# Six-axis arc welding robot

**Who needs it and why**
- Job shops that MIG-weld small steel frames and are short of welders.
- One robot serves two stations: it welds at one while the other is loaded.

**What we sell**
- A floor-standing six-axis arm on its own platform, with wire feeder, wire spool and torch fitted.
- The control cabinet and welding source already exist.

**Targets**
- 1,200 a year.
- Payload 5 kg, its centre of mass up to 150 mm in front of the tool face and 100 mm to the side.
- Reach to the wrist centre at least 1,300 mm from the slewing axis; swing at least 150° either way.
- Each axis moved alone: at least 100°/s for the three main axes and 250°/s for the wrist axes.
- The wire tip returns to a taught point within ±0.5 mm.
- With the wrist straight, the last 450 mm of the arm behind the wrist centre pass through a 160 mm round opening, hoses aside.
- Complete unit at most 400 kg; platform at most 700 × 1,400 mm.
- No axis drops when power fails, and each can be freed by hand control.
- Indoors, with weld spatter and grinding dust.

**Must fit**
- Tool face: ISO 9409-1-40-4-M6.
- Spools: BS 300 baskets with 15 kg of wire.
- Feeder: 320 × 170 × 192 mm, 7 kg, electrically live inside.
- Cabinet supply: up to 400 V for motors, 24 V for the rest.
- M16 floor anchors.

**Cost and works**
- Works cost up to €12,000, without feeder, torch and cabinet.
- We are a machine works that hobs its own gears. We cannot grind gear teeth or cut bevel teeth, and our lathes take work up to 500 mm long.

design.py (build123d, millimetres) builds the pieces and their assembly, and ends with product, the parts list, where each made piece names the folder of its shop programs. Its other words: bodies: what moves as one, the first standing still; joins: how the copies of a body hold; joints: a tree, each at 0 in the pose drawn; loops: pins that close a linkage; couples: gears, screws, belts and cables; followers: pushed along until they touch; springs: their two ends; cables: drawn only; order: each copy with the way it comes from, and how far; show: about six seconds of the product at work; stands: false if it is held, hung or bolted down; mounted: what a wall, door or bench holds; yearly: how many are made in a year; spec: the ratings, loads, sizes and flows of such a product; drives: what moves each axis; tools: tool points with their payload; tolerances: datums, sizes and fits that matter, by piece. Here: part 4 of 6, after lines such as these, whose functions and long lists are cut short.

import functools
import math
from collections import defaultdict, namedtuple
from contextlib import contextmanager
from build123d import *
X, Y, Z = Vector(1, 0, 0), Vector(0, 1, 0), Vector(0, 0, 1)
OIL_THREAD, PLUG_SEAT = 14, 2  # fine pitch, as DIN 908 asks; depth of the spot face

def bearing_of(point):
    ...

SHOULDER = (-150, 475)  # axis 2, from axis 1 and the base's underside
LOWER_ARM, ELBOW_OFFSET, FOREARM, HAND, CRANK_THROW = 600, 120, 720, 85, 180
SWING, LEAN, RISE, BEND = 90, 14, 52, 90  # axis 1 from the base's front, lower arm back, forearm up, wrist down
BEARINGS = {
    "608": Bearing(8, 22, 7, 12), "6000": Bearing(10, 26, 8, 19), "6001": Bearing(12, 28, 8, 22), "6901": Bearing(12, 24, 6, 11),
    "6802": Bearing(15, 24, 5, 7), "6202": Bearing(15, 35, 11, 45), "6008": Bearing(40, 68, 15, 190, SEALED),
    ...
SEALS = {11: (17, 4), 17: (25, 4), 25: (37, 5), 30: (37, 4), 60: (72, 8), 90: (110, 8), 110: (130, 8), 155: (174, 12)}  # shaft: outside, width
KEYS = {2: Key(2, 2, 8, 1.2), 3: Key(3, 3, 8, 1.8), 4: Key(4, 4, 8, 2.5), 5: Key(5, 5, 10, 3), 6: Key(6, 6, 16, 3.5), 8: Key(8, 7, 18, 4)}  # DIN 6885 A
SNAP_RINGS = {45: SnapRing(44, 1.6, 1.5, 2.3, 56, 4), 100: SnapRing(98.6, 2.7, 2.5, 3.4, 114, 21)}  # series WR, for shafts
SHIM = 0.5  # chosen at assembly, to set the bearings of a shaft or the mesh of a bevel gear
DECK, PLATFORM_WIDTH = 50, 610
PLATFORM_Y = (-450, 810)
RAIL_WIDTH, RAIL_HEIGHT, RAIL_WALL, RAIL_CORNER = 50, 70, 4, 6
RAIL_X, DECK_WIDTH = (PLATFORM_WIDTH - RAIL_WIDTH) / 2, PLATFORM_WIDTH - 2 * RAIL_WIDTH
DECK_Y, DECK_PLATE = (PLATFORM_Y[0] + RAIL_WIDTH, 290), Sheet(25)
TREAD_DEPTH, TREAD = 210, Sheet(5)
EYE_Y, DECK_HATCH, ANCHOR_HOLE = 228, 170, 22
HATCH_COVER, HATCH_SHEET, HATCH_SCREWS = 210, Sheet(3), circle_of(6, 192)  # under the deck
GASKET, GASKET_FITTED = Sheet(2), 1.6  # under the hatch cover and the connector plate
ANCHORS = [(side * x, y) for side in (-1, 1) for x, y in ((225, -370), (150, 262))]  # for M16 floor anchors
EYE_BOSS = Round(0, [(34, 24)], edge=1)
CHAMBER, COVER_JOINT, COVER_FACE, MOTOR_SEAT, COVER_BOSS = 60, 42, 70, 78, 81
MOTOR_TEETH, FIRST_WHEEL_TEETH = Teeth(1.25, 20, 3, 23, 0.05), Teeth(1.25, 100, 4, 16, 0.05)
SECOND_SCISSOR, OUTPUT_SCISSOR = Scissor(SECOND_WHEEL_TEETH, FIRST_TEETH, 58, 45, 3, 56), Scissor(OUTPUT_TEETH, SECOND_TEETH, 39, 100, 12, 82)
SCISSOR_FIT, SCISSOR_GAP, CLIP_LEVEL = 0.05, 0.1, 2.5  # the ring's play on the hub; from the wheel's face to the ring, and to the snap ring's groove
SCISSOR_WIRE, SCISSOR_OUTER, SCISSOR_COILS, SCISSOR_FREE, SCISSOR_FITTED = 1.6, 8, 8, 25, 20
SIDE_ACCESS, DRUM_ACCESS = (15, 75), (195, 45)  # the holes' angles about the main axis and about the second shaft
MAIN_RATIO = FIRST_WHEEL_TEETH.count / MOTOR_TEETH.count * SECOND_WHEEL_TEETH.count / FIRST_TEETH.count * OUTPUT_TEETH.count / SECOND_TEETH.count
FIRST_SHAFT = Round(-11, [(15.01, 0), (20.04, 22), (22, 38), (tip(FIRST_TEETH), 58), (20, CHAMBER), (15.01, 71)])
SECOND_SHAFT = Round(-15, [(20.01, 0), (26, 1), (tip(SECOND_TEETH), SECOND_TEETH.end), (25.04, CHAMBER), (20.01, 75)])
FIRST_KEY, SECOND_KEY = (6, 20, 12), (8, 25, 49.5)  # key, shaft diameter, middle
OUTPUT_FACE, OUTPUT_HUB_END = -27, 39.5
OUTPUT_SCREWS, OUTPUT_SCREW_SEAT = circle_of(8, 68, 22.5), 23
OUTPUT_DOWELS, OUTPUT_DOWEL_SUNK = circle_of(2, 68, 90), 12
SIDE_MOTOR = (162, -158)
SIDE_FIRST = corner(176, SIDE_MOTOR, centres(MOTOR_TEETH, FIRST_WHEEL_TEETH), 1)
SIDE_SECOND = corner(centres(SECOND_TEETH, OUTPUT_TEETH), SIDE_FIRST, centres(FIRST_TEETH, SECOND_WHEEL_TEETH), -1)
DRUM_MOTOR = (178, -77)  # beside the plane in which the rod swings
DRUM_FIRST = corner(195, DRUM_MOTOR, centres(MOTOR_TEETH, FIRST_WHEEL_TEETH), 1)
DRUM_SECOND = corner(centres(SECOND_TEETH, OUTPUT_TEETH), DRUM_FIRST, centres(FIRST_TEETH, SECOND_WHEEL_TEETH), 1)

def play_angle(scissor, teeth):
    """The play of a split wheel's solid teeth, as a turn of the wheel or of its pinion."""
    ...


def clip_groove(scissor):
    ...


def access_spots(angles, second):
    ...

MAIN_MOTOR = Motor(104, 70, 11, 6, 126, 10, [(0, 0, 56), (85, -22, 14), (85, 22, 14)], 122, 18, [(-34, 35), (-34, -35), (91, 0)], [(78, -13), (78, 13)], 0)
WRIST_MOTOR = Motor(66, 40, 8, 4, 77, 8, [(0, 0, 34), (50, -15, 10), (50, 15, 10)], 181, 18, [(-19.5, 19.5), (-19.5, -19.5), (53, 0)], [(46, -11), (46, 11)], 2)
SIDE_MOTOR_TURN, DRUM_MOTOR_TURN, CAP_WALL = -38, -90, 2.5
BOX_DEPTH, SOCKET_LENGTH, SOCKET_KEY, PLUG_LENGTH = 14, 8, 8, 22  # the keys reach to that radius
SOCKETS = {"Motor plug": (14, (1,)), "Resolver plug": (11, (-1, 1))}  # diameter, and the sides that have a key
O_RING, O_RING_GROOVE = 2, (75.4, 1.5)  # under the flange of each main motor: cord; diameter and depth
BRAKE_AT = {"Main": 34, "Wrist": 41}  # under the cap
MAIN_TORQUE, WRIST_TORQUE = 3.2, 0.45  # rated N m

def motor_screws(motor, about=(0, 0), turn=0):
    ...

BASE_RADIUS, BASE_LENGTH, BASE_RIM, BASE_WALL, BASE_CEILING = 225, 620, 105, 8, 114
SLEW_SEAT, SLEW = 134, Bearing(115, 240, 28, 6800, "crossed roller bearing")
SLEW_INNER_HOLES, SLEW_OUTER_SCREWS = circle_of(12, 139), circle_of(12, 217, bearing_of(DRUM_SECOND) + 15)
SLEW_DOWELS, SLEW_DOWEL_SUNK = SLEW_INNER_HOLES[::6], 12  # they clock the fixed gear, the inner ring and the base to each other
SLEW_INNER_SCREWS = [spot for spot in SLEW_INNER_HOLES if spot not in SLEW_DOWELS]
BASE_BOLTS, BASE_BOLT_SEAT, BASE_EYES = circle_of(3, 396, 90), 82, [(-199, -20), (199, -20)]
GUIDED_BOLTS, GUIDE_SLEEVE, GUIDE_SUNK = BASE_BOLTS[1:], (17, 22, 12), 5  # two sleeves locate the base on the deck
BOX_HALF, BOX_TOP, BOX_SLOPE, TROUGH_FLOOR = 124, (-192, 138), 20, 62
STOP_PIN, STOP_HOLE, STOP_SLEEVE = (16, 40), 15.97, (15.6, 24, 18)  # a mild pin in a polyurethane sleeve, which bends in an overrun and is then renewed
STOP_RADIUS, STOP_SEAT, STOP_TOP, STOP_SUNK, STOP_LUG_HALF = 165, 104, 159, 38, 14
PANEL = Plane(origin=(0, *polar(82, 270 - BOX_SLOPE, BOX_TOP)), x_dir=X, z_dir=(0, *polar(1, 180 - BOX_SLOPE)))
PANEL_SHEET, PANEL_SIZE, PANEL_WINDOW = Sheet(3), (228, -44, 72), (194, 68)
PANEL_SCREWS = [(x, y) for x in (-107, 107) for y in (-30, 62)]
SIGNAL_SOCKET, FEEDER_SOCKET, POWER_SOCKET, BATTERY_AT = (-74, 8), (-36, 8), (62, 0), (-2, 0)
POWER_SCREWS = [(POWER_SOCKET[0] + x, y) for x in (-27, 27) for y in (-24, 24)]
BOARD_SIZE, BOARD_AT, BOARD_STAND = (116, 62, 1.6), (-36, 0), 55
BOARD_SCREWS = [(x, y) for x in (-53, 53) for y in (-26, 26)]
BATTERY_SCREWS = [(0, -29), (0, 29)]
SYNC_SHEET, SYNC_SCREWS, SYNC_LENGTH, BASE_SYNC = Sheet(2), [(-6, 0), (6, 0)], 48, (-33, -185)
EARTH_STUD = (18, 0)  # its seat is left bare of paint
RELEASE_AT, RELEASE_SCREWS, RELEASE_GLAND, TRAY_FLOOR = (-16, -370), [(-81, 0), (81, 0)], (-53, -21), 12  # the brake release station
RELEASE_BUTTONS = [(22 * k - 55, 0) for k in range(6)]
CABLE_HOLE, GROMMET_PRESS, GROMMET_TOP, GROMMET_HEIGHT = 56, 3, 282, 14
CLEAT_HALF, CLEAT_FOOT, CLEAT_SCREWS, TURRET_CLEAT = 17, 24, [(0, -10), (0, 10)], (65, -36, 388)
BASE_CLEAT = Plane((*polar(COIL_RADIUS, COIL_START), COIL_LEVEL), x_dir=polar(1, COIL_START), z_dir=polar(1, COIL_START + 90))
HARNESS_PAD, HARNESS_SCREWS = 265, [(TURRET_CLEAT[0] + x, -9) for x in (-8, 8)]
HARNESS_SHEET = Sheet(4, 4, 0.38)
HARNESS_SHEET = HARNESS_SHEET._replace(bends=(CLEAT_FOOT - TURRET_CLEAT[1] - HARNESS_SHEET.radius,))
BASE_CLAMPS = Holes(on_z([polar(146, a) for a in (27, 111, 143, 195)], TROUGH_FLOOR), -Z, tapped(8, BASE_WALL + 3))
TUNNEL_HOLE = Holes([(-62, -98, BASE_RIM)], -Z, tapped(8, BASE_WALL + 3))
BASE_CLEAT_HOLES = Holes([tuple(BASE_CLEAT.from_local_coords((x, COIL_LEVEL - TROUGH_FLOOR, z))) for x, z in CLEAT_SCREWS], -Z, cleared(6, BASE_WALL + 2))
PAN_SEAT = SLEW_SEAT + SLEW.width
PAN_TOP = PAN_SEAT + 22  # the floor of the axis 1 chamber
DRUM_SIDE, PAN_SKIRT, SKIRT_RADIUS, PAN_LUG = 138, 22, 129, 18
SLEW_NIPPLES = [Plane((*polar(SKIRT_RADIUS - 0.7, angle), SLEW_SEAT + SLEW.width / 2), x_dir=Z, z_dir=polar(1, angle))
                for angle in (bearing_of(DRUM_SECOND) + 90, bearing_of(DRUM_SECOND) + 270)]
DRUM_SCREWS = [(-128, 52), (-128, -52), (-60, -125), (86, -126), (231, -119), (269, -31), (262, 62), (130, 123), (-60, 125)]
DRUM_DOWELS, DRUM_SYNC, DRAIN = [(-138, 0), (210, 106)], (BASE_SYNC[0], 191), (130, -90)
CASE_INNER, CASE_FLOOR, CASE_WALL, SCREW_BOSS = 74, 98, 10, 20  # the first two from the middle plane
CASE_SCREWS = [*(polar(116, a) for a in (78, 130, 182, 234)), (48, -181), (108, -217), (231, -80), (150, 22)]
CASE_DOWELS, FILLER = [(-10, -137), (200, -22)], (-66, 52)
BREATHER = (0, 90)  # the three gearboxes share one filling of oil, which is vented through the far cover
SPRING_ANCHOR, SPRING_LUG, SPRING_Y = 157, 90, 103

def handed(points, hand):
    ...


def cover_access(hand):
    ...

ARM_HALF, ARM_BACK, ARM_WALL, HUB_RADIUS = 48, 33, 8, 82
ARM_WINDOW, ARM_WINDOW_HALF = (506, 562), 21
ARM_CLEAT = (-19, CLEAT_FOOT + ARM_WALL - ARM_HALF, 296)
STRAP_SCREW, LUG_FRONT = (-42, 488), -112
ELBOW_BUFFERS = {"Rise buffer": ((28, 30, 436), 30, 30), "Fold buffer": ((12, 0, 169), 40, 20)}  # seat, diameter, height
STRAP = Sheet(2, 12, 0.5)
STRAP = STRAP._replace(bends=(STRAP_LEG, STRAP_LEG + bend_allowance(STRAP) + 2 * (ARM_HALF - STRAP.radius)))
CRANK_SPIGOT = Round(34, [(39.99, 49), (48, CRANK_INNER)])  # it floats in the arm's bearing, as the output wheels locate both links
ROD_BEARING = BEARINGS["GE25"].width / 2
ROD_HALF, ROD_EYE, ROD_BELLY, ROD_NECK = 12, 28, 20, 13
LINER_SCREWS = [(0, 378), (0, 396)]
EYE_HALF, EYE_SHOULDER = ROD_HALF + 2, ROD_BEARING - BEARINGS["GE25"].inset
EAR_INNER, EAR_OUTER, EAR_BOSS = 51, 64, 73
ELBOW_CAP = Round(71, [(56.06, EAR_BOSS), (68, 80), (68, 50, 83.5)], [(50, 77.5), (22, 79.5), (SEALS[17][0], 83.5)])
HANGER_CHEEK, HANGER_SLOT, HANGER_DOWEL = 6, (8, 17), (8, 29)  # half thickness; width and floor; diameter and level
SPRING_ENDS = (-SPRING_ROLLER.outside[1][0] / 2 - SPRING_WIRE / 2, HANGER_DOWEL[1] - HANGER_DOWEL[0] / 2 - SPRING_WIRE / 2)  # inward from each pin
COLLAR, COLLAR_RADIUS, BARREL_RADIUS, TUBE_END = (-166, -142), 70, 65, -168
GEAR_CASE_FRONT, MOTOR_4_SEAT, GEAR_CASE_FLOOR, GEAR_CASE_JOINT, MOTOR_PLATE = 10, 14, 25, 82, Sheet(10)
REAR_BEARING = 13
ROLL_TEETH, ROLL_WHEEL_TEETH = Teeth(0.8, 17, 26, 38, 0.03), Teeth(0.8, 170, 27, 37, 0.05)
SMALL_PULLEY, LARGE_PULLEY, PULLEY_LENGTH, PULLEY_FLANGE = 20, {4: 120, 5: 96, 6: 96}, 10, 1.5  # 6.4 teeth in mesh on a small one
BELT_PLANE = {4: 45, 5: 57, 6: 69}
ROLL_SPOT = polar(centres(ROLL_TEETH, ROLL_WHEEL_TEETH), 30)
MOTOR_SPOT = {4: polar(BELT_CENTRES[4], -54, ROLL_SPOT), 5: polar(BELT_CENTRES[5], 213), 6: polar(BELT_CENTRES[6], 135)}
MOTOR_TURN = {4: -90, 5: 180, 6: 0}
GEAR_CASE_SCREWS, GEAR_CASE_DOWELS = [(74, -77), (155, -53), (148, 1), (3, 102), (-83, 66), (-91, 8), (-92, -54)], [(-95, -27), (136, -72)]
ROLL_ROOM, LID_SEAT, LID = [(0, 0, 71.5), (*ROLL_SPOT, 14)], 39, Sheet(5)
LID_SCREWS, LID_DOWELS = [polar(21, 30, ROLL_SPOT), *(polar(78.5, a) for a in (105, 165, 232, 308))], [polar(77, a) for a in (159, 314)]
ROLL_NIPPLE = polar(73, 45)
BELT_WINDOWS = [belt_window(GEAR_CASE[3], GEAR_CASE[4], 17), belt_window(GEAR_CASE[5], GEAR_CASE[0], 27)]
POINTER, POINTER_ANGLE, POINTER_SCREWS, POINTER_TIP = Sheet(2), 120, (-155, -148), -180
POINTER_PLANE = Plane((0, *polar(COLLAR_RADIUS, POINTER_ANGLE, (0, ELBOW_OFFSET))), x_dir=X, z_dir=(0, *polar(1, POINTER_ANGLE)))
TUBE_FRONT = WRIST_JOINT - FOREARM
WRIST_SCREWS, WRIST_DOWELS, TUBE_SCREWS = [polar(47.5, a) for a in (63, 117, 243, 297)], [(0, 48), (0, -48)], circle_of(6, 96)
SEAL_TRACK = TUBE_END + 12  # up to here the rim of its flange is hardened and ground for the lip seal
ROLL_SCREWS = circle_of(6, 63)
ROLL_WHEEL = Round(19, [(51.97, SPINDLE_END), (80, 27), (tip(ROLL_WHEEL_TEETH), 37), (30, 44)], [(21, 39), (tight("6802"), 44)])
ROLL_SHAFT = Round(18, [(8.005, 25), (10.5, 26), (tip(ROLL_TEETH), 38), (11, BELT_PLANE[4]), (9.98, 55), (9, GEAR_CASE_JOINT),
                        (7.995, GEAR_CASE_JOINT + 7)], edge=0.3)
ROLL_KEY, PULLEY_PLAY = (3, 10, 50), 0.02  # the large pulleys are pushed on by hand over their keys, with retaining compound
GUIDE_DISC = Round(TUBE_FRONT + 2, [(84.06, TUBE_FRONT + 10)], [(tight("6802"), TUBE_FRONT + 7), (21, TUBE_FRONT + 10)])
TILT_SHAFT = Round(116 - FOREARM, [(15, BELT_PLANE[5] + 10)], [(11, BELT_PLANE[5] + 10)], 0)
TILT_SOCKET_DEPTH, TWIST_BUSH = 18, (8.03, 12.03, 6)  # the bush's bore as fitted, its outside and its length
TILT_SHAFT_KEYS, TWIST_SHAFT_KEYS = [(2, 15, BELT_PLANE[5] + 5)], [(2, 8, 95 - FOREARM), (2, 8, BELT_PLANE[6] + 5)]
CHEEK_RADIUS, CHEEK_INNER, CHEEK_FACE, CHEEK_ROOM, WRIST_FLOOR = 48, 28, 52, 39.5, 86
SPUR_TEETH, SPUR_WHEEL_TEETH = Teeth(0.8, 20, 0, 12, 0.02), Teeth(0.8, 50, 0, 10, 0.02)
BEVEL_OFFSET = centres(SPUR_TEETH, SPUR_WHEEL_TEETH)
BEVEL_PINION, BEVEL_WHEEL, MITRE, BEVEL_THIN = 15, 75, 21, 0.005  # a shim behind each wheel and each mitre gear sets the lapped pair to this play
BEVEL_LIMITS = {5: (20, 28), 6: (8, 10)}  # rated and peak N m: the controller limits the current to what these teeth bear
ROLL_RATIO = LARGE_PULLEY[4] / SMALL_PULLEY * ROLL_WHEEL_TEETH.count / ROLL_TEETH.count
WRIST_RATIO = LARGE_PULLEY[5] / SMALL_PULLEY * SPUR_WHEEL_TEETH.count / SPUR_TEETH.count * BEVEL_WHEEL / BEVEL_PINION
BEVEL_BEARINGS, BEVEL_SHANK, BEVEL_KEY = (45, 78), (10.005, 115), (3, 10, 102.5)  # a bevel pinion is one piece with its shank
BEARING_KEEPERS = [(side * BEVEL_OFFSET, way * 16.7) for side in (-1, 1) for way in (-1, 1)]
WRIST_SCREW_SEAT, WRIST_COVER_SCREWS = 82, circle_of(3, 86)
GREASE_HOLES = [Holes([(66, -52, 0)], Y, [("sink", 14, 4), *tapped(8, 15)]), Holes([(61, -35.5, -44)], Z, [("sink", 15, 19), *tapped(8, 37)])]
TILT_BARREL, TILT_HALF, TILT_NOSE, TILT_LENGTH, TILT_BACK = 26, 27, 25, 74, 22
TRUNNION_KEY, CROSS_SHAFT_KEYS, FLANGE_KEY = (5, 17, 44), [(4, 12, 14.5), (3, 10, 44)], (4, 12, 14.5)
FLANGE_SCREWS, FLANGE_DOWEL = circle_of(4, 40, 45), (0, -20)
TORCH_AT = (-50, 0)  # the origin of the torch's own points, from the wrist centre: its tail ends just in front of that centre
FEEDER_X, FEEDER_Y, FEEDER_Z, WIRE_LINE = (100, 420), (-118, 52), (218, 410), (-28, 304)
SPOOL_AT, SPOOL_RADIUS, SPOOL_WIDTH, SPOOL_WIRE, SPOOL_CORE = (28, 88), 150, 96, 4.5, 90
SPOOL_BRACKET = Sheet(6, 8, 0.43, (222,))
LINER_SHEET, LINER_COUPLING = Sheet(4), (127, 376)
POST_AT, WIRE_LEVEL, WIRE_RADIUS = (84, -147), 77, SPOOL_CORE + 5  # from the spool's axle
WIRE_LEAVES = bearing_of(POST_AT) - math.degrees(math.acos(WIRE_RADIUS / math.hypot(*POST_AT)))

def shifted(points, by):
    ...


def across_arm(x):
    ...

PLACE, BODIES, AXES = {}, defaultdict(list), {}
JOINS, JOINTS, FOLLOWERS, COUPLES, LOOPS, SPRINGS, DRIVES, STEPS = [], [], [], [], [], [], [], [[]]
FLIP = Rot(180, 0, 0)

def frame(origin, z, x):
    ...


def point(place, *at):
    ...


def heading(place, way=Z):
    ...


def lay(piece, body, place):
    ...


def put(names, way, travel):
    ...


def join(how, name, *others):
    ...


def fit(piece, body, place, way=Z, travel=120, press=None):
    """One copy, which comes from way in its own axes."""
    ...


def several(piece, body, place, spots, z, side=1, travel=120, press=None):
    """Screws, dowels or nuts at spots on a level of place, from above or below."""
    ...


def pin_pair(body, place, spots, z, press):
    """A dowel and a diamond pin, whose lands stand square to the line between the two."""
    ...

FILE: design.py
@contextmanager
def later():
    STEPS.append([])
    yield STEPS[-1]
    STEPS.pop()


@contextmanager
def on_bench(name):
    with later() as steps:
        yield "@" + name
    STEPS[-1].append({"group": name, "steps": steps})


@contextmanager
def aside(name, way, travel):
    with on_bench(name) as group:
        yield
    put([group], way, travel)


def bearing(size, place, inner_body, outer_body, side=1, on=None, within=None, travel=120):
    rings = lay(f"Bearing {size} inner", inner_body, place), lay(f"Bearing {size} outer", outer_body, place)
    put(rings, heading(place) * side, travel)
    join("press", rings[0], on)
    join("press", rings[1], within)
    return rings


def key(place, body, seated_in, size, diameter, middle, reach=0):
    """reach: how far it comes along the shaft, where that lies in a housing."""
    name = lay(f"Key {size}", body, place * Pos(diameter / 2 - KEYS[size].sunk, 0, middle))
    if reach:
        STEPS[-1].append({"put": [name], "path": [list(heading(place, X) * size), list(heading(place) * reach)]})
    else:
        put([name], heading(place, X), 40)
    join("press", name, seated_in)


def hinge(name, on, moves, place, **more):
    AXES[name] = heading(place)
    JOINTS.append({"name": name, "type": "hinge", "on": on, "moves": moves, "at": point(place, 0, 0, 0), "axis": list(AXES[name]), **more})


def mesh(place, count, mate, mate_count, bevel=False):
    """Turns a gear's place until its teeth stand in the gaps of the copy mate; gives that place and the ratio."""
    other = PLACE[mate]
    touch = place.position + heading(place) + heading(other) if bevel else (place.position + other.position) / 2
    own, mates = (bearing_of(tuple((p.inverse() * Pos(touch)).position)) for p in (place, other))
    sense = math.copysign(1, heading(place).cross(touch - place.position).dot(heading(other).cross(touch - other.position)))
    return place * Rot(0, 0, own - (sense * mates * mate_count + 180) / count), sense * mate_count / count


def couple(follows, drive, ratio, follower, driver):
    sense = heading(PLACE[follower]).dot(AXES[follows]) * heading(PLACE[driver]).dot(AXES[drive])
    COUPLES.append({"follows": follows, "drive": drive, "ratio": ratio * round(sense), "between": [follower, driver]})


ROBOT = Pos(0, 0, DECK)
AXIS_2 = ROBOT * Pos(SHOULDER[0], 0, SHOULDER[1])
LOWER, CRANK = AXIS_2 * Rot(0, LEAN, 0), AXIS_2 * Rot(0, RISE, 0)
UPPER = LOWER * Pos(0, 0, LOWER_ARM) * Rot(0, RISE - LEAN, 0)
ROD = CRANK * Pos(CRANK_THROW, 0, 0) * Rot(0, LEAN - RISE, 0)
TUBE = UPPER * across_arm(0).location
WRIST = UPPER * Pos(-FOREARM, 0, ELBOW_OFFSET)
TILT = WRIST * Rot(0, -BEND, 0)
NOSE = TILT * frame((0, 0, 0), -X, Y)
TORCH = TILT * Pos(TORCH_AT[0], 0, TORCH_AT[1])
NEAR, FAR = frame((0, 0, 0), -Y, X), frame((0, 0, 0), Y, X)
CONNECTORS, HATCH = ROBOT * PANEL.location * Pos(0, 0, GASKET_FITTED), Pos(0, 0, DECK - DECK_PLATE.thickness - GASKET_FITTED) * FLIP
UNDER_COVER = Pos(0, 0, -(GASKET.thickness + GASKET_FITTED) / 2)  # a gasket, squeezed alike from both sides
BOARD = CONNECTORS * Pos(*BOARD_AT, -BOARD_STAND) * FLIP
RELEASE = ROBOT * Pos(*RELEASE_AT, TRAY_FLOOR)
SPOOL = AXIS_2 * NEAR * Pos(*SPOOL_AT, CASE_FLOOR + COVER_BOSS + 1 + SPOOL_BRACKET.thickness)
POST = SPOOL * Pos(*POST_AT) * Rot(0, 0, WIRE_LEAVES + 90)
HOSE = UPPER * frame((FEEDER_X[0] - 12, *WIRE_LINE), -X, Y)
MOTOR_SEATS = {}

# Each range is that of its axis alone. The controller also keeps wrist, torch and feeder off the arm, the foot and the floor
hinge("axis 1", "base", "turret", ROBOT * Pos(0, 0, SLEW_SEAT + SLEW.width / 2), range=[-170 - SWING, 170 - SWING])
hinge("axis 2", "turret", "lower arm", AXIS_2 * NEAR, range=[LEAN - 70, LEAN + 70])
hinge("axis 3", "lower arm", "upper arm", UPPER * NEAR, range=[RISE - LEAN - 65, RISE - LEAN + 70])
hinge("axis 4", "upper arm", "tube", TUBE, range=[-150, 150])
hinge("axis 5", "tube", "hand", WRIST * NEAR, range=[-115 - BEND, 115 - BEND])
hinge("axis 6", "hand", "flange", NOSE * Pos(0, 0, 62), range=[-300, 300])
hinge("crank", "turret", "crank", AXIS_2 * NEAR * Pos(0, 0, -CASE_FLOOR))
hinge("rod", "crank", "rod", ROD * NEAR)
LOOPS.append({"between": ["rod", "upper arm"], "at": point(UPPER, CRANK_THROW, 0, 0), "axis": [0, 1, 0]})


def build_platform():
    along = Rot(0, 0, 90)
    deck = fit("Deck", "base", Pos(0, 0, DECK - DECK_PLATE.thickness))
    rails = [fit("Rail", "base", Pos(side * RAIL_X, sum(PLATFORM_Y) / 2, RAIL_HEIGHT / 2) * along) for side in (-1, 1)]
    join("weld", deck, *rails)  # MIG fillet welds throughout
    join("weld", deck, *several("Anchor foot", "base", Location(), ANCHORS, DECK - DECK_PLATE.thickness, -1))
    for y in (PLATFORM_Y[0], PLATFORM_Y[1] - TREAD_DEPTH, PLATFORM_Y[1] - RAIL_WIDTH):
        join("weld", fit("Cross beam", "base", Pos(0, y + RAIL_WIDTH / 2, RAIL_HEIGHT / 2)), *rails)
    join("weld", fit("Tread", "base", Pos(0, PLATFORM_Y[1] - TREAD_DEPTH, RAIL_HEIGHT)), *rails)
    eyes = [(side * RAIL_X, EYE_Y) for side in (-1, 1)]
    for x, y in eyes:
        join("weld", fit("Eye boss", "base", Pos(x, y, RAIL_HEIGHT)), rails[x > 0])
    several("Platform eye bolt", "base", Location(), eyes, RAIL_HEIGHT + EYE_BOSS.outside[0][1])


def build_scissor(name, piece, scissor, wheel, body):
    """The springs are laid loose into the wheel. The ring goes over them, is wound up in a fixture and pinned, and gets its snap ring."""
    place, clip, play = PLACE[wheel], SNAP_RINGS[scissor.hub], play_angle(scissor, scissor.wheel)
    level, wound, springs = scissor.wheel.end + SCISSOR_GAP / 2, math.degrees((SCISSOR_FREE - SCISSOR_FITTED) / scissor.radius), []
    for k in range(scissor.springs):
        foot = place * Rot(0, 0, 360 * k / scissor.springs) * frame((scissor.radius, -SCISSOR_FITTED / 2, level), Y, X)
        springs.append(lay("Scissor spring", body, foot))
        SPRINGS.append({"copy": springs[-1], "from": [body, point(foot, 0, 0, 0)], "to": [name, point(foot, 0, 0, SCISSOR_FITTED)]})
    put(springs, heading(place), 120)
    ring = fit(piece, name, place * Rot(0, 0, play))
    STEPS[-1][-1]["turn"] = {"at": point(place, 0, 0, level), "axis": list(heading(place)), "angle": wound}
    fit(f"Snap ring {scissor.hub}", body, place * Pos(0, 0, clip_groove(scissor).start + clip.slot - clip.thickness))
    hinge(name, body, name, place * Pos(0, 0, level), range=[-play, wound])
    return name, ring


def sprung_mesh(place, scissor, wheel):
    """As mesh, with the pinion pressed onto one flank of the wheel."""
    place, ratio = mesh(place, scissor.pinion.count, wheel, scissor.wheel.count)
    return place * Rot(0, 0, -play_angle(scissor, scissor.pinion) / 2), ratio


def build_train(axis, floor, spots, wheel, output_scissor, wheel_set, drive):
    """Both intermediate shafts of a main axis get their wheels and bearings under the bench press. As each wheel overhangs a bearing,
    they are brought into mesh from the side in a carrier, and the whole train slides into its seats at once, with the setting pins still in.
    spots: the centres of the second and the first shaft; gives the first wheel."""
    second, first = f"axis {axis} second shaft", f"axis {axis} first shaft"
    second_at, second_ratio = sprung_mesh(floor * Pos(*spots[0]), OUTPUT_SCISSOR, wheel)
    second_wheel = lay("Second wheel", second, second_at)
    first_at, first_ratio = sprung_mesh(floor * Pos(*spots[1]), SECOND_SCISSOR, second_wheel)
    with on_bench(first + " set") as first_set:
        first_shaft = fit("First shaft", first, first_at)
        key(first_at, first, first_shaft, *FIRST_KEY)
        first_wheel = fit("First wheel", first, first_at, -Z, press=first_shaft)
        bearing("6202", first_at * Pos(0, 0, FIRST_SHAFT.start), first, "turret", -1, first_shaft)
        bearing("6202", first_at * Pos(0, 0, CHAMBER), first, "turret", on=first_shaft)
    with on_bench(second + " set") as second_set:
        second_shaft = fit("Second shaft", second, second_at)
        key(second_at, second, second_shaft, *SECOND_KEY)
        put([second_wheel], heading(floor), 120)
        join("press", second_wheel, second_shaft)
        second_scissor = build_scissor(f"axis {axis} second scissor", "Second scissor ring", SECOND_SCISSOR, second_wheel, second)
        bearing("32004", second_at * Pos(0, 0, SECOND_SHAFT.start), second, "turret", -1, second_shaft)
        bearing("32004", second_at * Pos(0, 0, CHAMBER), second, "turret", on=second_shaft)
    with aside(f"axis {axis} train", heading(floor), 200):
        put([wheel_set], heading(floor), 120)
        for group, spot, mate in ((second_set, spots[0], (0, 0)), (first_set, spots[1], spots[0])):
            put([group], heading(floor, (Vector(spot) - Vector(mate)).normalized()), 160)
    fit("Shim 42", "turret", second_at * Pos(0, 0, CHAMBER + BEARINGS["32004"].width))
    hinge(second, "turret", second, second_at)
    hinge(first, "turret", first, first_at)
    couple(second, drive, second_ratio * (-1 if axis == 1 else 1), second_shaft, wheel)
    couple(first, second, first_ratio, first_shaft, second_wheel)
    for (joint, ring), pinion in ((output_scissor, second_shaft), (second_scissor, first_shaft)):
        FOLLOWERS.append({"joint": joint, "between": [ring, pinion], "toward": 1})
    return first_wheel


def build_motor(axis, kind, spec, body, place, spin, drive_piece, drive_at, screw):
    """A servo motor with brake and resolver, its pinion or pulley, its screws and its cap."""
    rotor = f"axis {axis} rotor"
    MOTOR_SEATS[axis] = body, place, spec
    with aside(f"motor {axis}", heading(place), 260):
        unit = [lay(f"{kind} motor", body, place), lay(f"{kind} rotor", rotor, spin),
                lay(f"{kind} brake", body, place * Pos(0, 0, spec.cap_at - BRAKE_AT[kind])), lay(f"{kind} resolver", body, place * Pos(0, 0, spec.cap_at - 12))]
        put(unit, heading(place), 120)
        driven = fit(drive_piece, rotor, spin * Pos(0, 0, drive_at), -Z, press=unit[1])  # shrunk on warm, to spare the motor's bearings
        if kind == "Main":
            fit("Motor O-ring", body, place * Pos(0, 0, -O_RING_GROOVE[1] / 2), -Z)
    if spec.slide:
        several("Washer M4", body, place, motor_screws(spec), spec.flange, travel=40)
    several(screw, body, place, motor_screws(spec), spec.flange + 0.8 * bool(spec.slide), travel=40)
    for plug, socket in zip(SOCKETS, spec.sockets):
        several(plug, body, place, [socket], spec.cap_at - BOX_DEPTH, -1, 20, unit[0])
    fit(f"{kind} motor cap", body, place * Pos(0, 0, spec.cap_at))
    several("Screw M4x20", body, place, spec.cap_screws, spec.cap_at + 13)
    hinge(rotor, body, rotor, spin)
    ratio = {4: ROLL_RATIO, 5: WRIST_RATIO, 6: WRIST_RATIO}.get(axis, MAIN_RATIO)
    geared = ratio * (0.94 * MAIN_TORQUE if axis < 4 else 0.88 * WRIST_TORQUE)
    rated, peak = BEVEL_LIMITS.get(axis, (round(geared), round(1.8 * geared)))
    # The motor of axis 6 turns with axis 4 as well as with axis 5
    # Near both ends of axis 3, the controller limits its torque so that the rod pulls no more than 6 kN
    DRIVES.append({"joint": f"axis {axis}", "by": unit[:2], "rated": rated, "peak": peak, "speed": 120 if axis < 4 else 280, "brake": True,
                   **{3: {"with": "axis 2"}, 5: {"with": "axis 4"}, 6: {"with": "axis 5"}}.get(axis, {})})
    return driven


def build_main_motor(axis, place, first_wheel):
    spin, ratio = mesh(place, MOTOR_TEETH.count, first_wheel, FIRST_WHEEL_TEETH.count)
    pinion = build_motor(axis, "Main", MAIN_MOTOR, "turret", place, spin, "Motor pinion", -MOTOR_SEAT, "Screw M6x20")
    couple(f"axis {axis} rotor", f"axis {axis} first shaft", ratio, pinion, first_wheel)


def build_turret():
    """The gear housing on its slewing ring, with the train of axis 1."""
    floor, slew, spots = ROBOT * Pos(0, 0, PAN_TOP), ROBOT * Pos(0, 0, SLEW_SEAT), (DRUM_SECOND, DRUM_FIRST)
    with aside("turret unit", Z, 200):
        pan = fit("Gear pan", "turret", ROBOT)
        fit("Seal 155", "turret", floor * Pos(0, 0, -SEALS[155][1]), press=pan)
        put([lay("Slewing ring inner", "base", slew), lay("Slewing ring outer", "turret", slew)], -Z, 120)
        several("Screw M8x30", "turret", slew, SLEW_OUTER_SCREWS, 9, -1)
        for nipple in SLEW_NIPPLES:
            fit("Cone nipple", "turret", ROBOT * nipple.location, travel=30)
        with on_bench("fixed gear set") as wheel_set:
            fixed = fit("Fixed gear", "base", floor)
            fit("Centre sleeve", "base", floor, press=fixed)
            several("Dowel 8x50", "base", slew, SLEW_DOWELS, SLEW.width + SLEW_DOWEL_SUNK, -1, press=fixed)
            scissor = build_scissor("axis 1 output scissor", "Output scissor ring", OUTPUT_SCISSOR, fixed, "base")
        first_wheel = build_train(1, floor, spots, fixed, scissor, wheel_set, "axis 1")
        pin_pair("turret", floor, DRUM_DOWELS, -10, press=pan)
        housing = fit("Gear housing", "turret", ROBOT)
        several("Screw M8x25", "turret", ROBOT, DRUM_SCREWS, PAN_SEAT + 9, -1)
        several("Access plug", "turret", floor, access_spots(DRUM_ACCESS, DRUM_SECOND), COVER_FACE)  # once the setting pins are drawn
        fit("Seal 60", "turret", floor * Pos(0, 0, COVER_BOSS - 1) * FLIP, -Z, 500, housing)
        fit("Harness grommet", "turret", ROBOT * Pos(0, 0, GROMMET_TOP - GROMMET_HEIGHT), travel=500, press=housing)
        with aside("harness holder", Z, 500):
            fit("Harness bracket", "turret", ROBOT * Pos(TURRET_CLEAT[0], 0, HARNESS_PAD) * Rot(0, 0, 180))
            fit("Harness cleat", "turret", ROBOT * Pos(TURRET_CLEAT))
            several("Button screw M5x12", "turret", ROBOT * Pos(TURRET_CLEAT) * NEAR, CLEAT_SCREWS, CLEAT_FOOT + HARNESS_SHEET.thickness)
        several("Screw M6x12", "turret", ROBOT, HARNESS_SCREWS, HARNESS_PAD + HARNESS_SHEET.thickness, travel=500)
        several("Oil plug", "turret", ROBOT, [DRAIN], PAN_SEAT + PLUG_SEAT, -1)
        build_sync_plate("turret", ROBOT * frame((DRUM_SYNC[0], -DRUM_SIDE, DRUM_SYNC[1]), -Y, -X))
        build_main_motor(1, floor * Pos(*DRUM_MOTOR, MOTOR_SEAT) * Rot(0, 0, DRUM_MOTOR_TURN), first_wheel)
    return housing


def build_stop(place, way, wall):
    pin = fit("Stop pin", "turret", place, way, press=wall)
    fit("Stop sleeve", "turret", place * Pos(0, 0, STOP_PIN[1] - STOP_SLEEVE[2]), travel=40, press=pin)


def build_sync_plate(body, place):
    fit("Sync plate", body, place)
    several("Button screw M4x6", body, place, SYNC_SCREWS, SYNC_SHEET.thickness)


def build_foot():
    """Built on trestles: the slewing ring's inner screws go up through the hatch in the deck, and the harness is laid and cleated through it."""
    with aside("foot", Z, 200):
        build_platform()
        several("Guide sleeve", "base", ROBOT, GUIDED_BOLTS, -GUIDE_SUNK)
        with aside("base unit", Z, 200):
            base = fit("Base", "base", ROBOT)
            fit("Base cleat", "base", ROBOT * BASE_CLEAT.location, Y)
            for screw, holes in (("Sealing screw M6x16", BASE_CLEAT_HOLES), ("Sealing screw M8x8", BASE_CLAMPS), ("Sealing screw M8x8", TUNNEL_HOLE)):
                put([lay(screw, "base", ROBOT * Pos(mouth)) for mouth in holes.mouths], Z, 120)
        several("Screw M16x110", "base", ROBOT, BASE_BOLTS, BASE_BOLT_SEAT, travel=200)
        several("Base eye bolt", "base", ROBOT, BASE_EYES, BASE_RIM - 2)
        pin = fit("Swing stop pin", "base", ROBOT * Pos(0, STOP_RADIUS))
        join("glue", pin, base)
        fit("Stop sleeve", "base", ROBOT * Pos(0, STOP_RADIUS, STOP_TOP - STOP_SLEEVE[2]), travel=40, press=pin)
        build_sync_plate("base", ROBOT * Pos(*BASE_SYNC, BOX_TOP[1]))
        housing = build_turret()
        several("Screw M8x60", "base", ROBOT, SLEW_INNER_SCREWS, BASE_CEILING + 1, -1, 260)
        build_connectors()
        fit("Hatch gasket", "base", HATCH * UNDER_COVER)
        fit("Hatch cover", "base", HATCH)
        several("Button screw M5x12", "base", HATCH, HATCH_SCREWS, HATCH_SHEET.thickness)
    return housing


def build_connectors():
    face, corners = PANEL_SHEET.thickness, shifted(BOARD_SCREWS, BOARD_AT)
    fit("Connector gasket", "base", CONNECTORS * UNDER_COVER)
    with aside("connector unit", heading(CONNECTORS), 250):
        fit("Connector plate", "base", CONNECTORS)
        for connector, nut, socket in (("Feeder connector", "Feeder connector nut", FEEDER_SOCKET), ("Signal connector", "Connector nut", SIGNAL_SOCKET)):
            several(connector, "base", CONNECTORS, [socket], face)
            several(nut, "base", CONNECTORS, [socket], 0, -1)
        fit("Power connector", "base", CONNECTORS * Pos(*POWER_SOCKET, face))
        several("Screw M4x10", "base", CONNECTORS, POWER_SCREWS, 0, -1)
        several("Button screw M5x12", "base", CONNECTORS, [EARTH_STUD], face)
        several("Earth nut", "base", CONNECTORS, [EARTH_STUD], 0, -1)
        several("Gland", "base", CONNECTORS, [RELEASE_GLAND], face)
        several("Gland nut", "base", CONNECTORS, [RELEASE_GLAND], 0, -1)
        fit("Battery", "base", CONNECTORS * Pos(*BATTERY_AT) * FLIP)
        several("Button screw M3x8", "base", CONNECTORS, shifted(BATTERY_SCREWS, BATTERY_AT), face)
        several("Board spacer", "base", CONNECTORS, corners, 0, -1)
        several("Button screw M3x8", "base", CONNECTORS, corners, face)
        fit("Measuring board", "base", BOARD)
        several("Button screw M3x8", "base", BOARD, BOARD_SCREWS, BOARD_SIZE[2])
    several("Button screw M5x12", "base", CONNECTORS, PANEL_SCREWS, face)
    put([lay("Brake release station", "base", RELEASE), *(lay("Brake release button", "base", RELEASE * Pos(*spot, 28)) for spot in RELEASE_BUTTONS)], Z, 120)
    several("Button screw M5x12", "base", RELEASE, RELEASE_SCREWS, 4)

def build_shoulder(housing):
    with aside("lower arm unit", Z, 400):
        arm = fit("Lower arm", "lower arm", LOWER)
        bearing("6008", LOWER * FAR * Pos(0, 0, CRANK_SPIGOT.start), "crank", "lower arm", within=arm)
        for buffer, (foot, _, _) in ELBOW_BUFFERS.items():
            fit(buffer, "lower arm", LOWER * frame(foot, X, Y))
        way_in = (Y * 8, Z * (sum(ARM_WINDOW) / 2 - ARM_CLEAT[2]), X * 120)  # on the harness, through the rear window
        STEPS[-1].append({"put": [lay("Harness cleat", "lower arm", LOWER * Pos(ARM_CLEAT))], "path": [list(heading(LOWER, way)) for way in way_in]})
        several("Button screw M5x16", "lower arm", LOWER * Pos(ARM_CLEAT) * NEAR, CLEAT_SCREWS, CLEAT_FOOT + ARM_WALL)
        strap = LOWER * frame((STRAP_SCREW[0] + 10, -ARM_HALF - STRAP.thickness, STRAP_SCREW[1]), Y, -Z)
        fit("Cable strap", "lower arm", strap, Y)
        for side in (NEAR, FAR):
            several("Button screw M6x10", "lower arm", LOWER * Pos(STRAP_SCREW[0], 0, STRAP_SCREW[1]) * side, [(0, 0)], ARM_HALF + STRAP.thickness)
        with aside("crank set", Y, 120):
            crank = fit("Crank", "crank", CRANK)
            pin = fit("Crank pin", "crank", ROD * FAR, -Z, press=crank)
            with aside("rod unit", -Y, 120):
                rod = fit("Parallel rod", "rod", ROD)
                bearing("GE25", ROD * NEAR * Pos(0, 0, -ROD_BEARING), "crank", "rod", on=pin, within=rod)
                bearing("GE25", ROD * NEAR * Pos(0, LOWER_ARM, -ROD_BEARING), "upper arm", "rod", within=rod)
                several("Circlip 42", "rod", ROD * NEAR, [(0, 0), (0, LOWER_ARM)], EYE_SHOULDER, travel=40)
                fit("Liner bracket", "rod", ROD * NEAR * Pos(0, 0, ROD_HALF))
                several("Button screw M5x12", "rod", ROD * NEAR, LINER_SCREWS, ROD_HALF + LINER_SHEET.thickness)
                fit("Liner coupling", "rod", ROD * Pos(LINER_COUPLING[0], -ROD_HALF, LINER_COUPLING[1]), Y)
                several("Button screw M5x10", "rod", ROD * NEAR, [LINER_COUPLING], ROD_HALF + LINER_SHEET.thickness)
            fit("Wide washer M10", "crank", ROD * NEAR * Pos(0, 0, ROD_BEARING))
            fit("Button screw M10x20", "crank", ROD * NEAR * Pos(0, 0, ROD_BEARING + 2.5))
    for hand, side in ((1, NEAR), (-1, FAR)):
        pin_pair("turret", AXIS_2 * side, handed(CASE_DOWELS, hand), CASE_FLOOR + COVER_JOINT - 10, press=housing)
    for axis, hand, link, side, body, cover in ((2, 1, LOWER, NEAR, "lower arm", "Near cover"), (3, -1, CRANK, FAR, "crank", "Far cover")):
        # The wheel goes on with its setting pin to the rear, where the link can turn it under its hole in the cover.
        floor, output = AXIS_2 * side * Pos(0, 0, CASE_FLOOR), link * side * Pos(0, 0, CASE_FLOOR) * Rot(0, 0, 180)
        fit("Seal 90", "turret", floor * Pos(0, 0, CASE_INNER - CASE_FLOOR), press=housing)
        spots = handed((SIDE_SECOND, SIDE_FIRST), hand)
        with on_bench(f"axis {axis} wheel set") as wheel_set:
            wheel = fit("Output wheel", body, output)
            bearing("61818", floor * Pos(0, 0, -BEARINGS["61818"].width), body, "turret", -1, wheel)
            several("Dowel 10x24", body, output, OUTPUT_DOWELS, OUTPUT_FACE + OUTPUT_DOWEL_SUNK, -1, press=wheel)
            scissor = build_scissor(f"axis {axis} output scissor", "Output scissor ring", OUTPUT_SCISSOR, wheel, body)
        first_wheel = build_train(axis, floor, spots, wheel, scissor, wheel_set, "axis 2" if hand > 0 else "crank")
        several("Sealing washer", body, output, OUTPUT_SCREWS, OUTPUT_SCREW_SEAT)
        several("Screw M10x70", body, output, OUTPUT_SCREWS, OUTPUT_SCREW_SEAT + 1.5)
        bearing("6008", floor * Pos(0, 0, CHAMBER), body, "turret")  # a push fit, as it covers the wheel's screws
        fit("Shim 68", "turret", floor * Pos(0, 0, CHAMBER + BEARINGS["6008"].width))
        fit(cover, "turret", floor)
        several("Screw M8x25", "turret", floor, handed(CASE_SCREWS, hand), COVER_FACE - 15)
        several("Access plug", "turret", floor, cover_access(hand), COVER_FACE)  # once the setting pins are drawn
        several("Oil plug", "turret", floor, handed([FILLER], hand), COVER_FACE + 3 - PLUG_SEAT)
        if hand < 0:
            several("Breather", "turret", floor, handed([BREATHER], hand), COVER_FACE + 3 - PLUG_SEAT)
        build_main_motor(axis, floor * Pos(*handed([SIDE_MOTOR], hand)[0], MOTOR_SEAT) * Rot(0, 0, hand * SIDE_MOTOR_TURN), first_wheel)


def build_hand():
    """The tilt body with the tool flange; gives the body and the flange's mitre gear."""
    with aside("hand unit", -heading(TUBE), 120):
        body = fit("Tilt body", "hand", TILT)
        front, _ = bearing("71904", NOSE * Pos(0, 0, 58), "flange", "hand", within=body)
        fit("Seal 25", "hand", NOSE * Pos(0, 0, TILT_LENGTH - 1) * FLIP, -Z, press=body)
        with aside("flange set", heading(NOSE), 120):
            flange = fit("Tool flange", "flange", NOSE, press=front)
            several("Dowel 6x16", "flange", NOSE, [FLANGE_DOWEL], HAND - 8, press=flange)
        fit("Shim 21", "flange", NOSE * Pos(0, 0, 31), -Z)
        bearing("7202", NOSE * Pos(0, 0, 20), "flange", "hand", -1, flange)
        fit("Shim 20", "flange", NOSE * Pos(0, 0, 20 - SHIM), -Z)
        key(NOSE, "flange", flange, *FLANGE_KEY, reach=-70)
        mitre = fit("Mitre gear", "flange", NOSE, -Z, press=flange)
        several("Thick washer M5", "flange", NOSE, [(0, 0)], 9, -1)
        several("Screw M5x12", "flange", NOSE, [(0, 0)], 7, -1)
        fit("Sealing cap", "hand", NOSE * Pos(0, 0, -TILT_BACK), -Z, press=body)
    return body, mitre


def build_wrist():
    """The wrist, in two lists of steps: its housing with the bevel shafts, and the hand with its trunnions.
    Gives them with the two spur wheels."""
    rear, spur_wheels, housing = WRIST * Plane.YZ.location, {}, lay("Wrist housing", "tube", WRIST)
    with later() as hand_steps:
        several("Screw M6x65", "tube", rear, WRIST_SCREWS, WRIST_SCREW_SEAT, -1, 200)
        body, mitre = build_hand()
        for side in (NEAR, FAR):
            fit("Trunnion spacer", "hand", TILT * side)
        rings = [bearing("61807", WRIST * side * Pos(0, 0, 29.5), "hand", "tube", within=housing)[0] for side in (NEAR, FAR)]
        with aside("drive trunnion set", -Y, 120):
            trunnion = fit("Drive trunnion", "hand", TILT * NEAR)
            fit("Shim 24", "hand", TILT * NEAR * Pos(0, 0, 39 - SHIM))
            key(TILT * NEAR, "hand", trunnion, *TRUNNION_KEY)
            tilt_wheel = fit("Tilt bevel wheel", "hand", TILT * NEAR * Pos(0, 0, BEVEL_OFFSET), press=trunnion)
        join("press", trunnion, body, rings[0])
        cross_at, ratio = mesh(TILT * FAR, MITRE, mitre, MITRE, True)
        with aside("hollow trunnion set", Y, 120):
            trunnion = fit("Hollow trunnion", "hand", TILT * FAR)
            ring, _ = bearing("6901", cross_at * Pos(0, 0, 31), "cross shaft", "hand", -1, within=trunnion)
            cross = fit("Cross shaft", "cross shaft", cross_at, -Z, press=ring)
            bearing("6001", cross_at * Pos(0, 0, 20), "cross shaft", "hand", -1, cross)
            fit("Shim 16", "cross shaft", cross_at * Pos(0, 0, 20 - SHIM), -Z)
            fit("Shim 14", "cross shaft", cross_at * Pos(0, 0, 39 - SHIM))
            for seated in CROSS_SHAFT_KEYS:
                key(cross_at, "cross shaft", cross, *seated)
            cross_mitre = fit("Mitre gear", "cross shaft", cross_at, -Z, press=cross)
            twist_wheel = fit("Twist bevel wheel", "twist wheel", cross_at * Pos(0, 0, BEVEL_OFFSET))
        join("press", trunnion, body, rings[1])
        for side in (NEAR, FAR):
            fit("Wrist cover", "tube", WRIST * side)
            several("Countersunk screw M3x8", "tube", WRIST * side, WRIST_COVER_SCREWS, 55)
            several("Grease nipple", "tube", WRIST * side, [(0, 0)], 57)
        for holes in GREASE_HOLES:
            fit("Grease plug", "tube", WRIST * frame(Vector(holes.mouths[0]) + holes.way * holes.steps[0][2], -holes.way, X))
    hinge("cross shaft", "hand", "cross shaft", cross_at * Pos(0, 0, 28))
    hinge("twist wheel", "tube", "twist wheel", cross_at * Pos(0, 0, CROSS_SHAFT_KEYS[1][2]))
    LOOPS.append({"between": ["twist wheel", "cross shaft"], "at": point(cross_at, 5, 0, CROSS_SHAFT_KEYS[1][2]), "axis": [0, 1, 0]})
    couple("cross shaft", "axis 6", ratio, cross_mitre, mitre)
    with later() as housing_steps:
        put([housing], Z, 120)
        bearing("608", rear * Pos(0, 0, 79), "twist shaft", "tube", within=housing)
        for axis, side, wheel, drive in ((6, 1, twist_wheel, "twist wheel"), (5, -1, tilt_wheel, "axis 5")):
            name = f"axis {axis} bevel shaft"
            at, ratio = mesh(rear * Pos(side * BEVEL_OFFSET, 0), BEVEL_PINION, wheel, BEVEL_WHEEL, True)
            with aside(name + " set", heading(rear), 150):
                pinion = fit("Bevel pinion", name, at)
                bearing("6000", at * Pos(0, 0, BEVEL_BEARINGS[0]), name, "tube", on=pinion)
                fit("Bevel spacer", name, at)
                bearing("6000", at * Pos(0, 0, BEVEL_BEARINGS[1]), name, "tube", on=pinion)
                key(at, name, pinion, *BEVEL_KEY)
            several("Button screw M5x8", "tube", rear, [spot for spot in BEARING_KEEPERS if spot[0] * side > 0], WRIST_FLOOR)
            spur_wheels[axis] = lay("Spur wheel", name, at * Pos(0, 0, 90) if side > 0 else at * Pos(0, 0, 115) * FLIP)
            join("press", spur_wheels[axis], pinion)  # shrunk on warm, to spare the bearings
            hinge(name, "tube", name, at * Pos(0, 0, 66))
            couple(name, drive, ratio, pinion, wheel)
    return housing_steps, hand_steps, spur_wheels


def build_belt(axis, follows, pulley):
    """A wrist motor with its belt."""
    forward = axis == 4
    place = TUBE * Pos(*MOTOR_SPOT[axis], MOTOR_4_SEAT if forward else GEAR_CASE_JOINT + MOTOR_PLATE.thickness) * Rot(0, 0,
        MOTOR_TURN[axis]) * (FLIP if forward else Location())
    level = MOTOR_4_SEAT - BELT_PLANE[4] - PULLEY_LENGTH if forward else BELT_PLANE[axis] - GEAR_CASE_JOINT - MOTOR_PLATE.thickness
    small = build_motor(axis, "Wrist", WRIST_MOTOR, "upper arm", place, place, "Motor pulley", level, "Screw M4x16")
    COUPLES.append({"follows": f"axis {axis} rotor", "drive": follows, "between": [small, pulley], "belt": f"Axis {axis} belt-1"})


def build_upper_arm():
    housing_steps, hand_steps, spur_wheels = build_wrist()
    with aside("upper arm unit", heading(LOWER), 300):
        housing = fit("Elbow housing", "upper arm", UPPER)
        front, _ = bearing("61816", TUBE * Pos(0, 0, -128), "tube", "upper arm", -1, within=housing)
        fit("Seal 110", "upper arm", TUBE * Pos(0, 0, COLLAR[0]), -Z, press=housing)
        with aside("tube unit", -heading(TUBE), 250):
            tube = fit("Arm tube", "tube", TUBE)
            spindle = fit("Tube spindle", "tube", TUBE, press=front)
            several("Screw M6x25", "tube", TUBE, TUBE_SCREWS, SEAL_TRACK, travel=200)
            disc = fit("Guide disc", "tube", TUBE, -Z, press=tube)
            bearing("6802", TUBE * Pos(0, 0, GUIDE_DISC.start), "tilt shaft", "tube", -1, within=disc)
            several("Dowel 6x12", "tube", TUBE, WRIST_DOWELS, TUBE_FRONT + 6, -1, press=tube)
        fit("Shim 95", "upper arm", TUBE * Pos(0, 0, REAR_BEARING - SHIM))
        bearing("61815", TUBE * Pos(0, 0, REAR_BEARING), "tube", "upper arm", 1, spindle, housing)

        wheel = lay("Roll wheel", "tube", TUBE)
        roll_at, ratio = mesh(TUBE * Pos(*ROLL_SPOT), ROLL_TEETH.count, wheel, ROLL_WHEEL_TEETH.count)
        with aside("roll pinion set", heading(TUBE), 120):
            pinion = fit("Roll pinion", "roll pinion", roll_at)
            bearing("608", roll_at * Pos(0, 0, ROLL_SHAFT.start), "roll pinion", "upper arm", -1, pinion)
        with aside("roll wheel set", heading(TUBE), 120):
            put([wheel], heading(TUBE), 120)
            bearing("6802", TUBE * Pos(0, 0, ROLL_WHEEL.inside[0][1]), "tilt shaft", "tube", within=wheel)
        several("Screw M5x16", "tube", TUBE, ROLL_SCREWS, 31)
        several("Dowel 4x12", "upper arm", TUBE, LID_DOWELS, LID_SEAT - 7, press=housing)
        lid = fit("Gear lid", "upper arm", TUBE * Pos(0, 0, LID_SEAT))
        several("Countersunk screw M4x12", "upper arm", TUBE, LID_SCREWS, LID_SEAT + LID.thickness)
        for size, spot in ((30, (0, 0)), (11, ROLL_SPOT)):
            fit(f"Seal {size}", "upper arm", TUBE * Pos(*spot, LID_SEAT + LID.thickness - 0.5) * FLIP, -Z, press=lid)
        key(roll_at, "roll pinion", pinion, *ROLL_KEY, reach=70)
        hinge("roll pinion", "upper arm", "roll pinion", roll_at * Pos(0, 0, BELT_PLANE[4]))
        couple("roll pinion", "axis 4", ratio, pinion, wheel)
        build_belt(4, "roll pinion", "Roll pulley-1")
        fit("Axis 4 belt", "upper arm", TUBE * Pos(0, 0, BELT_PLANE[4] + PULLEY_LENGTH / 2))
        join("glue", fit("Roll pulley", "roll pinion", roll_at * Pos(0, 0, BELT_PLANE[4])), pinion)
        bearing("608", roll_at * Pos(0, 0, GEAR_CASE_JOINT), "roll pinion", "upper arm")  # a push fit

        tilt_at, tilt_ratio = mesh(TUBE * Pos(0, 0, 104 - FOREARM), SPUR_TEETH.count, spur_wheels[5], SPUR_WHEEL_TEETH.count)
        with aside("tilt shaft set", -heading(TUBE), 700):
            tilt_shaft = fit("Tilt shaft", "tilt shaft", TUBE)
            fit("Twist bush", "tilt shaft", TUBE * Pos(0, 0, TILT_SHAFT.start + TILT_SOCKET_DEPTH) * FLIP, press=tilt_shaft)
            tilt_pinion = fit("Tilt pinion", "tilt shaft", tilt_at, -Z, press=tilt_shaft)
            fit("Tilt spacer", "tilt shaft", TUBE * Pos(0, 0, TILT_SHAFT.start), travel=700)
        fit("Pulley spacer", "tilt shaft", TUBE * Pos(0, 0, BELT_PLANE[5]) * FLIP, -Z)
        key(TUBE, "tilt shaft", tilt_shaft, *TILT_SHAFT_KEYS[0])
        tilt_pulley = fit("Tilt pulley", "tilt shaft", TUBE * Pos(0, 0, BELT_PLANE[5]))
        join("glue", tilt_pulley, tilt_shaft)
        twist_at, twist_ratio = mesh(TUBE, SPUR_TEETH.count, spur_wheels[6], SPUR_WHEEL_TEETH.count)
        with aside("wrist unit", -heading(TUBE), 750):
            STEPS[-1].extend(housing_steps)
            with aside("twist shaft set", heading(TUBE), 120):
                twist_shaft = fit("Twist shaft", "twist shaft", twist_at)
                key(twist_at, "twist shaft", twist_shaft, *TWIST_SHAFT_KEYS[0])
                twist_pinion = fit("Twist pinion", "twist shaft", twist_at * Pos(0, 0, 89 - FOREARM), -Z, press=twist_shaft)
                fit("Twist spacer", "twist shaft", twist_at * Pos(0, 0, 89 - FOREARM) * FLIP)
            for spur_wheel in spur_wheels.values():
                put([spur_wheel], heading(TUBE), 750)
        STEPS[-1].extend(hand_steps)
        key(twist_at, "twist shaft", twist_shaft, *TWIST_SHAFT_KEYS[1])
        twist_pulley = fit("Twist pulley", "twist shaft", twist_at * Pos(0, 0, BELT_PLANE[6]))
        join("glue", twist_pulley, twist_shaft)
        for axis, name, ratio, gear_copy in ((5, "tilt shaft", tilt_ratio, tilt_pinion), (6, "twist shaft", twist_ratio, twist_pinion)):
            hinge(name, "tube", name, TUBE)
            couple(name, f"axis {axis} bevel shaft", ratio, gear_copy, spur_wheels[axis])
            fit(f"Axis {axis} belt", "upper arm", TUBE * Pos(0, 0, BELT_PLANE[axis] + PULLEY_LENGTH / 2))
        fit("Twist spacer", "twist shaft", TUBE * Pos(0, 0, BELT_PLANE[6] + PULLEY_LENGTH))
        bearing("608", TUBE * Pos(0, 0, GEAR_CASE_JOINT), "twist shaft", "upper arm")
        several("Dowel 6x12", "upper arm", TUBE, GEAR_CASE_DOWELS, GEAR_CASE_JOINT - 8, press=housing)
        fit("Motor plate", "upper arm", TUBE * Pos(0, 0, GEAR_CASE_JOINT))
        several("Screw M5x20", "upper arm", TUBE, GEAR_CASE_SCREWS, GEAR_CASE_JOINT + MOTOR_PLATE.thickness)
        build_belt(5, "tilt shaft", tilt_pulley)
        build_belt(6, "twist shaft", twist_pulley)
        for window in BELT_WINDOWS:
            fit("Window plug", "upper arm", UPPER * window.location, travel=20, press=housing)
        several("Grease nipple", "upper arm", TUBE, [ROLL_NIPPLE], GEAR_CASE_FRONT + 0.8, -1, 20)
        fit("Roll pointer", "upper arm", UPPER * POINTER_PLANE.location)
        several("Button screw M3x8", "upper arm", UPPER * POINTER_PLANE.location, [(x, 0) for x in POINTER_SCREWS], POINTER.thickness)
    for side in (NEAR, FAR):
        if side is FAR:
            fit("Elbow stud", "lower arm", UPPER * side * Pos(0, 0, 25))
        stub = fit("Stub shaft", "lower arm", UPPER * side)
        join("glue", stub, "Lower arm-1")
        fit("Seal 30", "upper arm", UPPER * side * Pos(0, 0, EAR_INNER + 0.5), press=housing)
        bearing("32004", UPPER * side * Pos(0, 0, 56), "lower arm", "upper arm", on=stub, within=housing)
        fit("Lock nut", "lower arm", UPPER * side * Pos(0, 0, 71))
        cap = fit("Elbow cap", "upper arm", UPPER * side, press=housing)  # the bearing is packed with grease for life
        fit("Seal 17", "upper arm", UPPER * side * Pos(0, 0, ELBOW_CAP.outside[-1][-1]) * FLIP, -Z, press=cap)
    tail = UPPER * Pos(CRANK_THROW, 0, 0)
    fit("Tail pin", "upper arm", tail * NEAR, travel=200, press=housing)
    fit("Rod spacer", "upper arm", tail * FAR)
    fit("Wide washer M12", "upper arm", tail * FAR * Pos(0, 0, EAR_OUTER + 1))
    fit("Screw M12x25", "upper arm", tail * FAR * Pos(0, 0, EAR_OUTER + 4))


def build_springs():
    lower_pin, upper_pin = (AXIS_2 * Pos(0, 0, SPRING_ANCHOR)).position, UPPER.position
    up = (upper_pin - lower_pin).normalized()
    for name, out in (("near hanger", -Y), ("far hanger", Y)):
        low, high = frame(lower_pin + out * SPRING_Y, out, up), frame(upper_pin + out * SPRING_Y, out, -up)
        hung = high * frame((0, 0, 0), X, Z)
        with aside(name + " set", out, 120):  # the spring is stretched onto its pins with the lower arm upright
            hanger = fit("Spring hanger", name, hung)
            bearing("GE12", high * Pos(0, 0, -5), "lower arm", name, within=hanger)
            spring = fit("Balancing spring", name, hung * Pos(0, 0, SPRING_ENDS[1]) * Rot(0, 0, 90))
            fit("Dowel 8x30", name, hung * frame((-15, 0, HANGER_DOWEL[1]), X, Y), press=hanger)
            STEPS[-1].append({"put": [lay("Spring roller", "turret", low)], "path": [list(up * 6), list(out * 60)]})
        fit("Washer M10", "turret", low * Pos(0, 0, 7.2))
        fit("Nut M10", "turret", low * Pos(0, 0, 9.2))
        fit("Nut M10", "lower arm", high * Pos(0, 0, 5))
        # The pull of its spring keeps a hanger in line, and it has no stops
        hinge(name, "lower arm", name, high, range=[-20, 20], holds_by="load")
        SPRINGS.append({"copy": spring, "from": [name, point(high, SPRING_ENDS[1], 0, 0)], "to": ["turret", point(low, SPRING_ENDS[0], 0, 0)]})
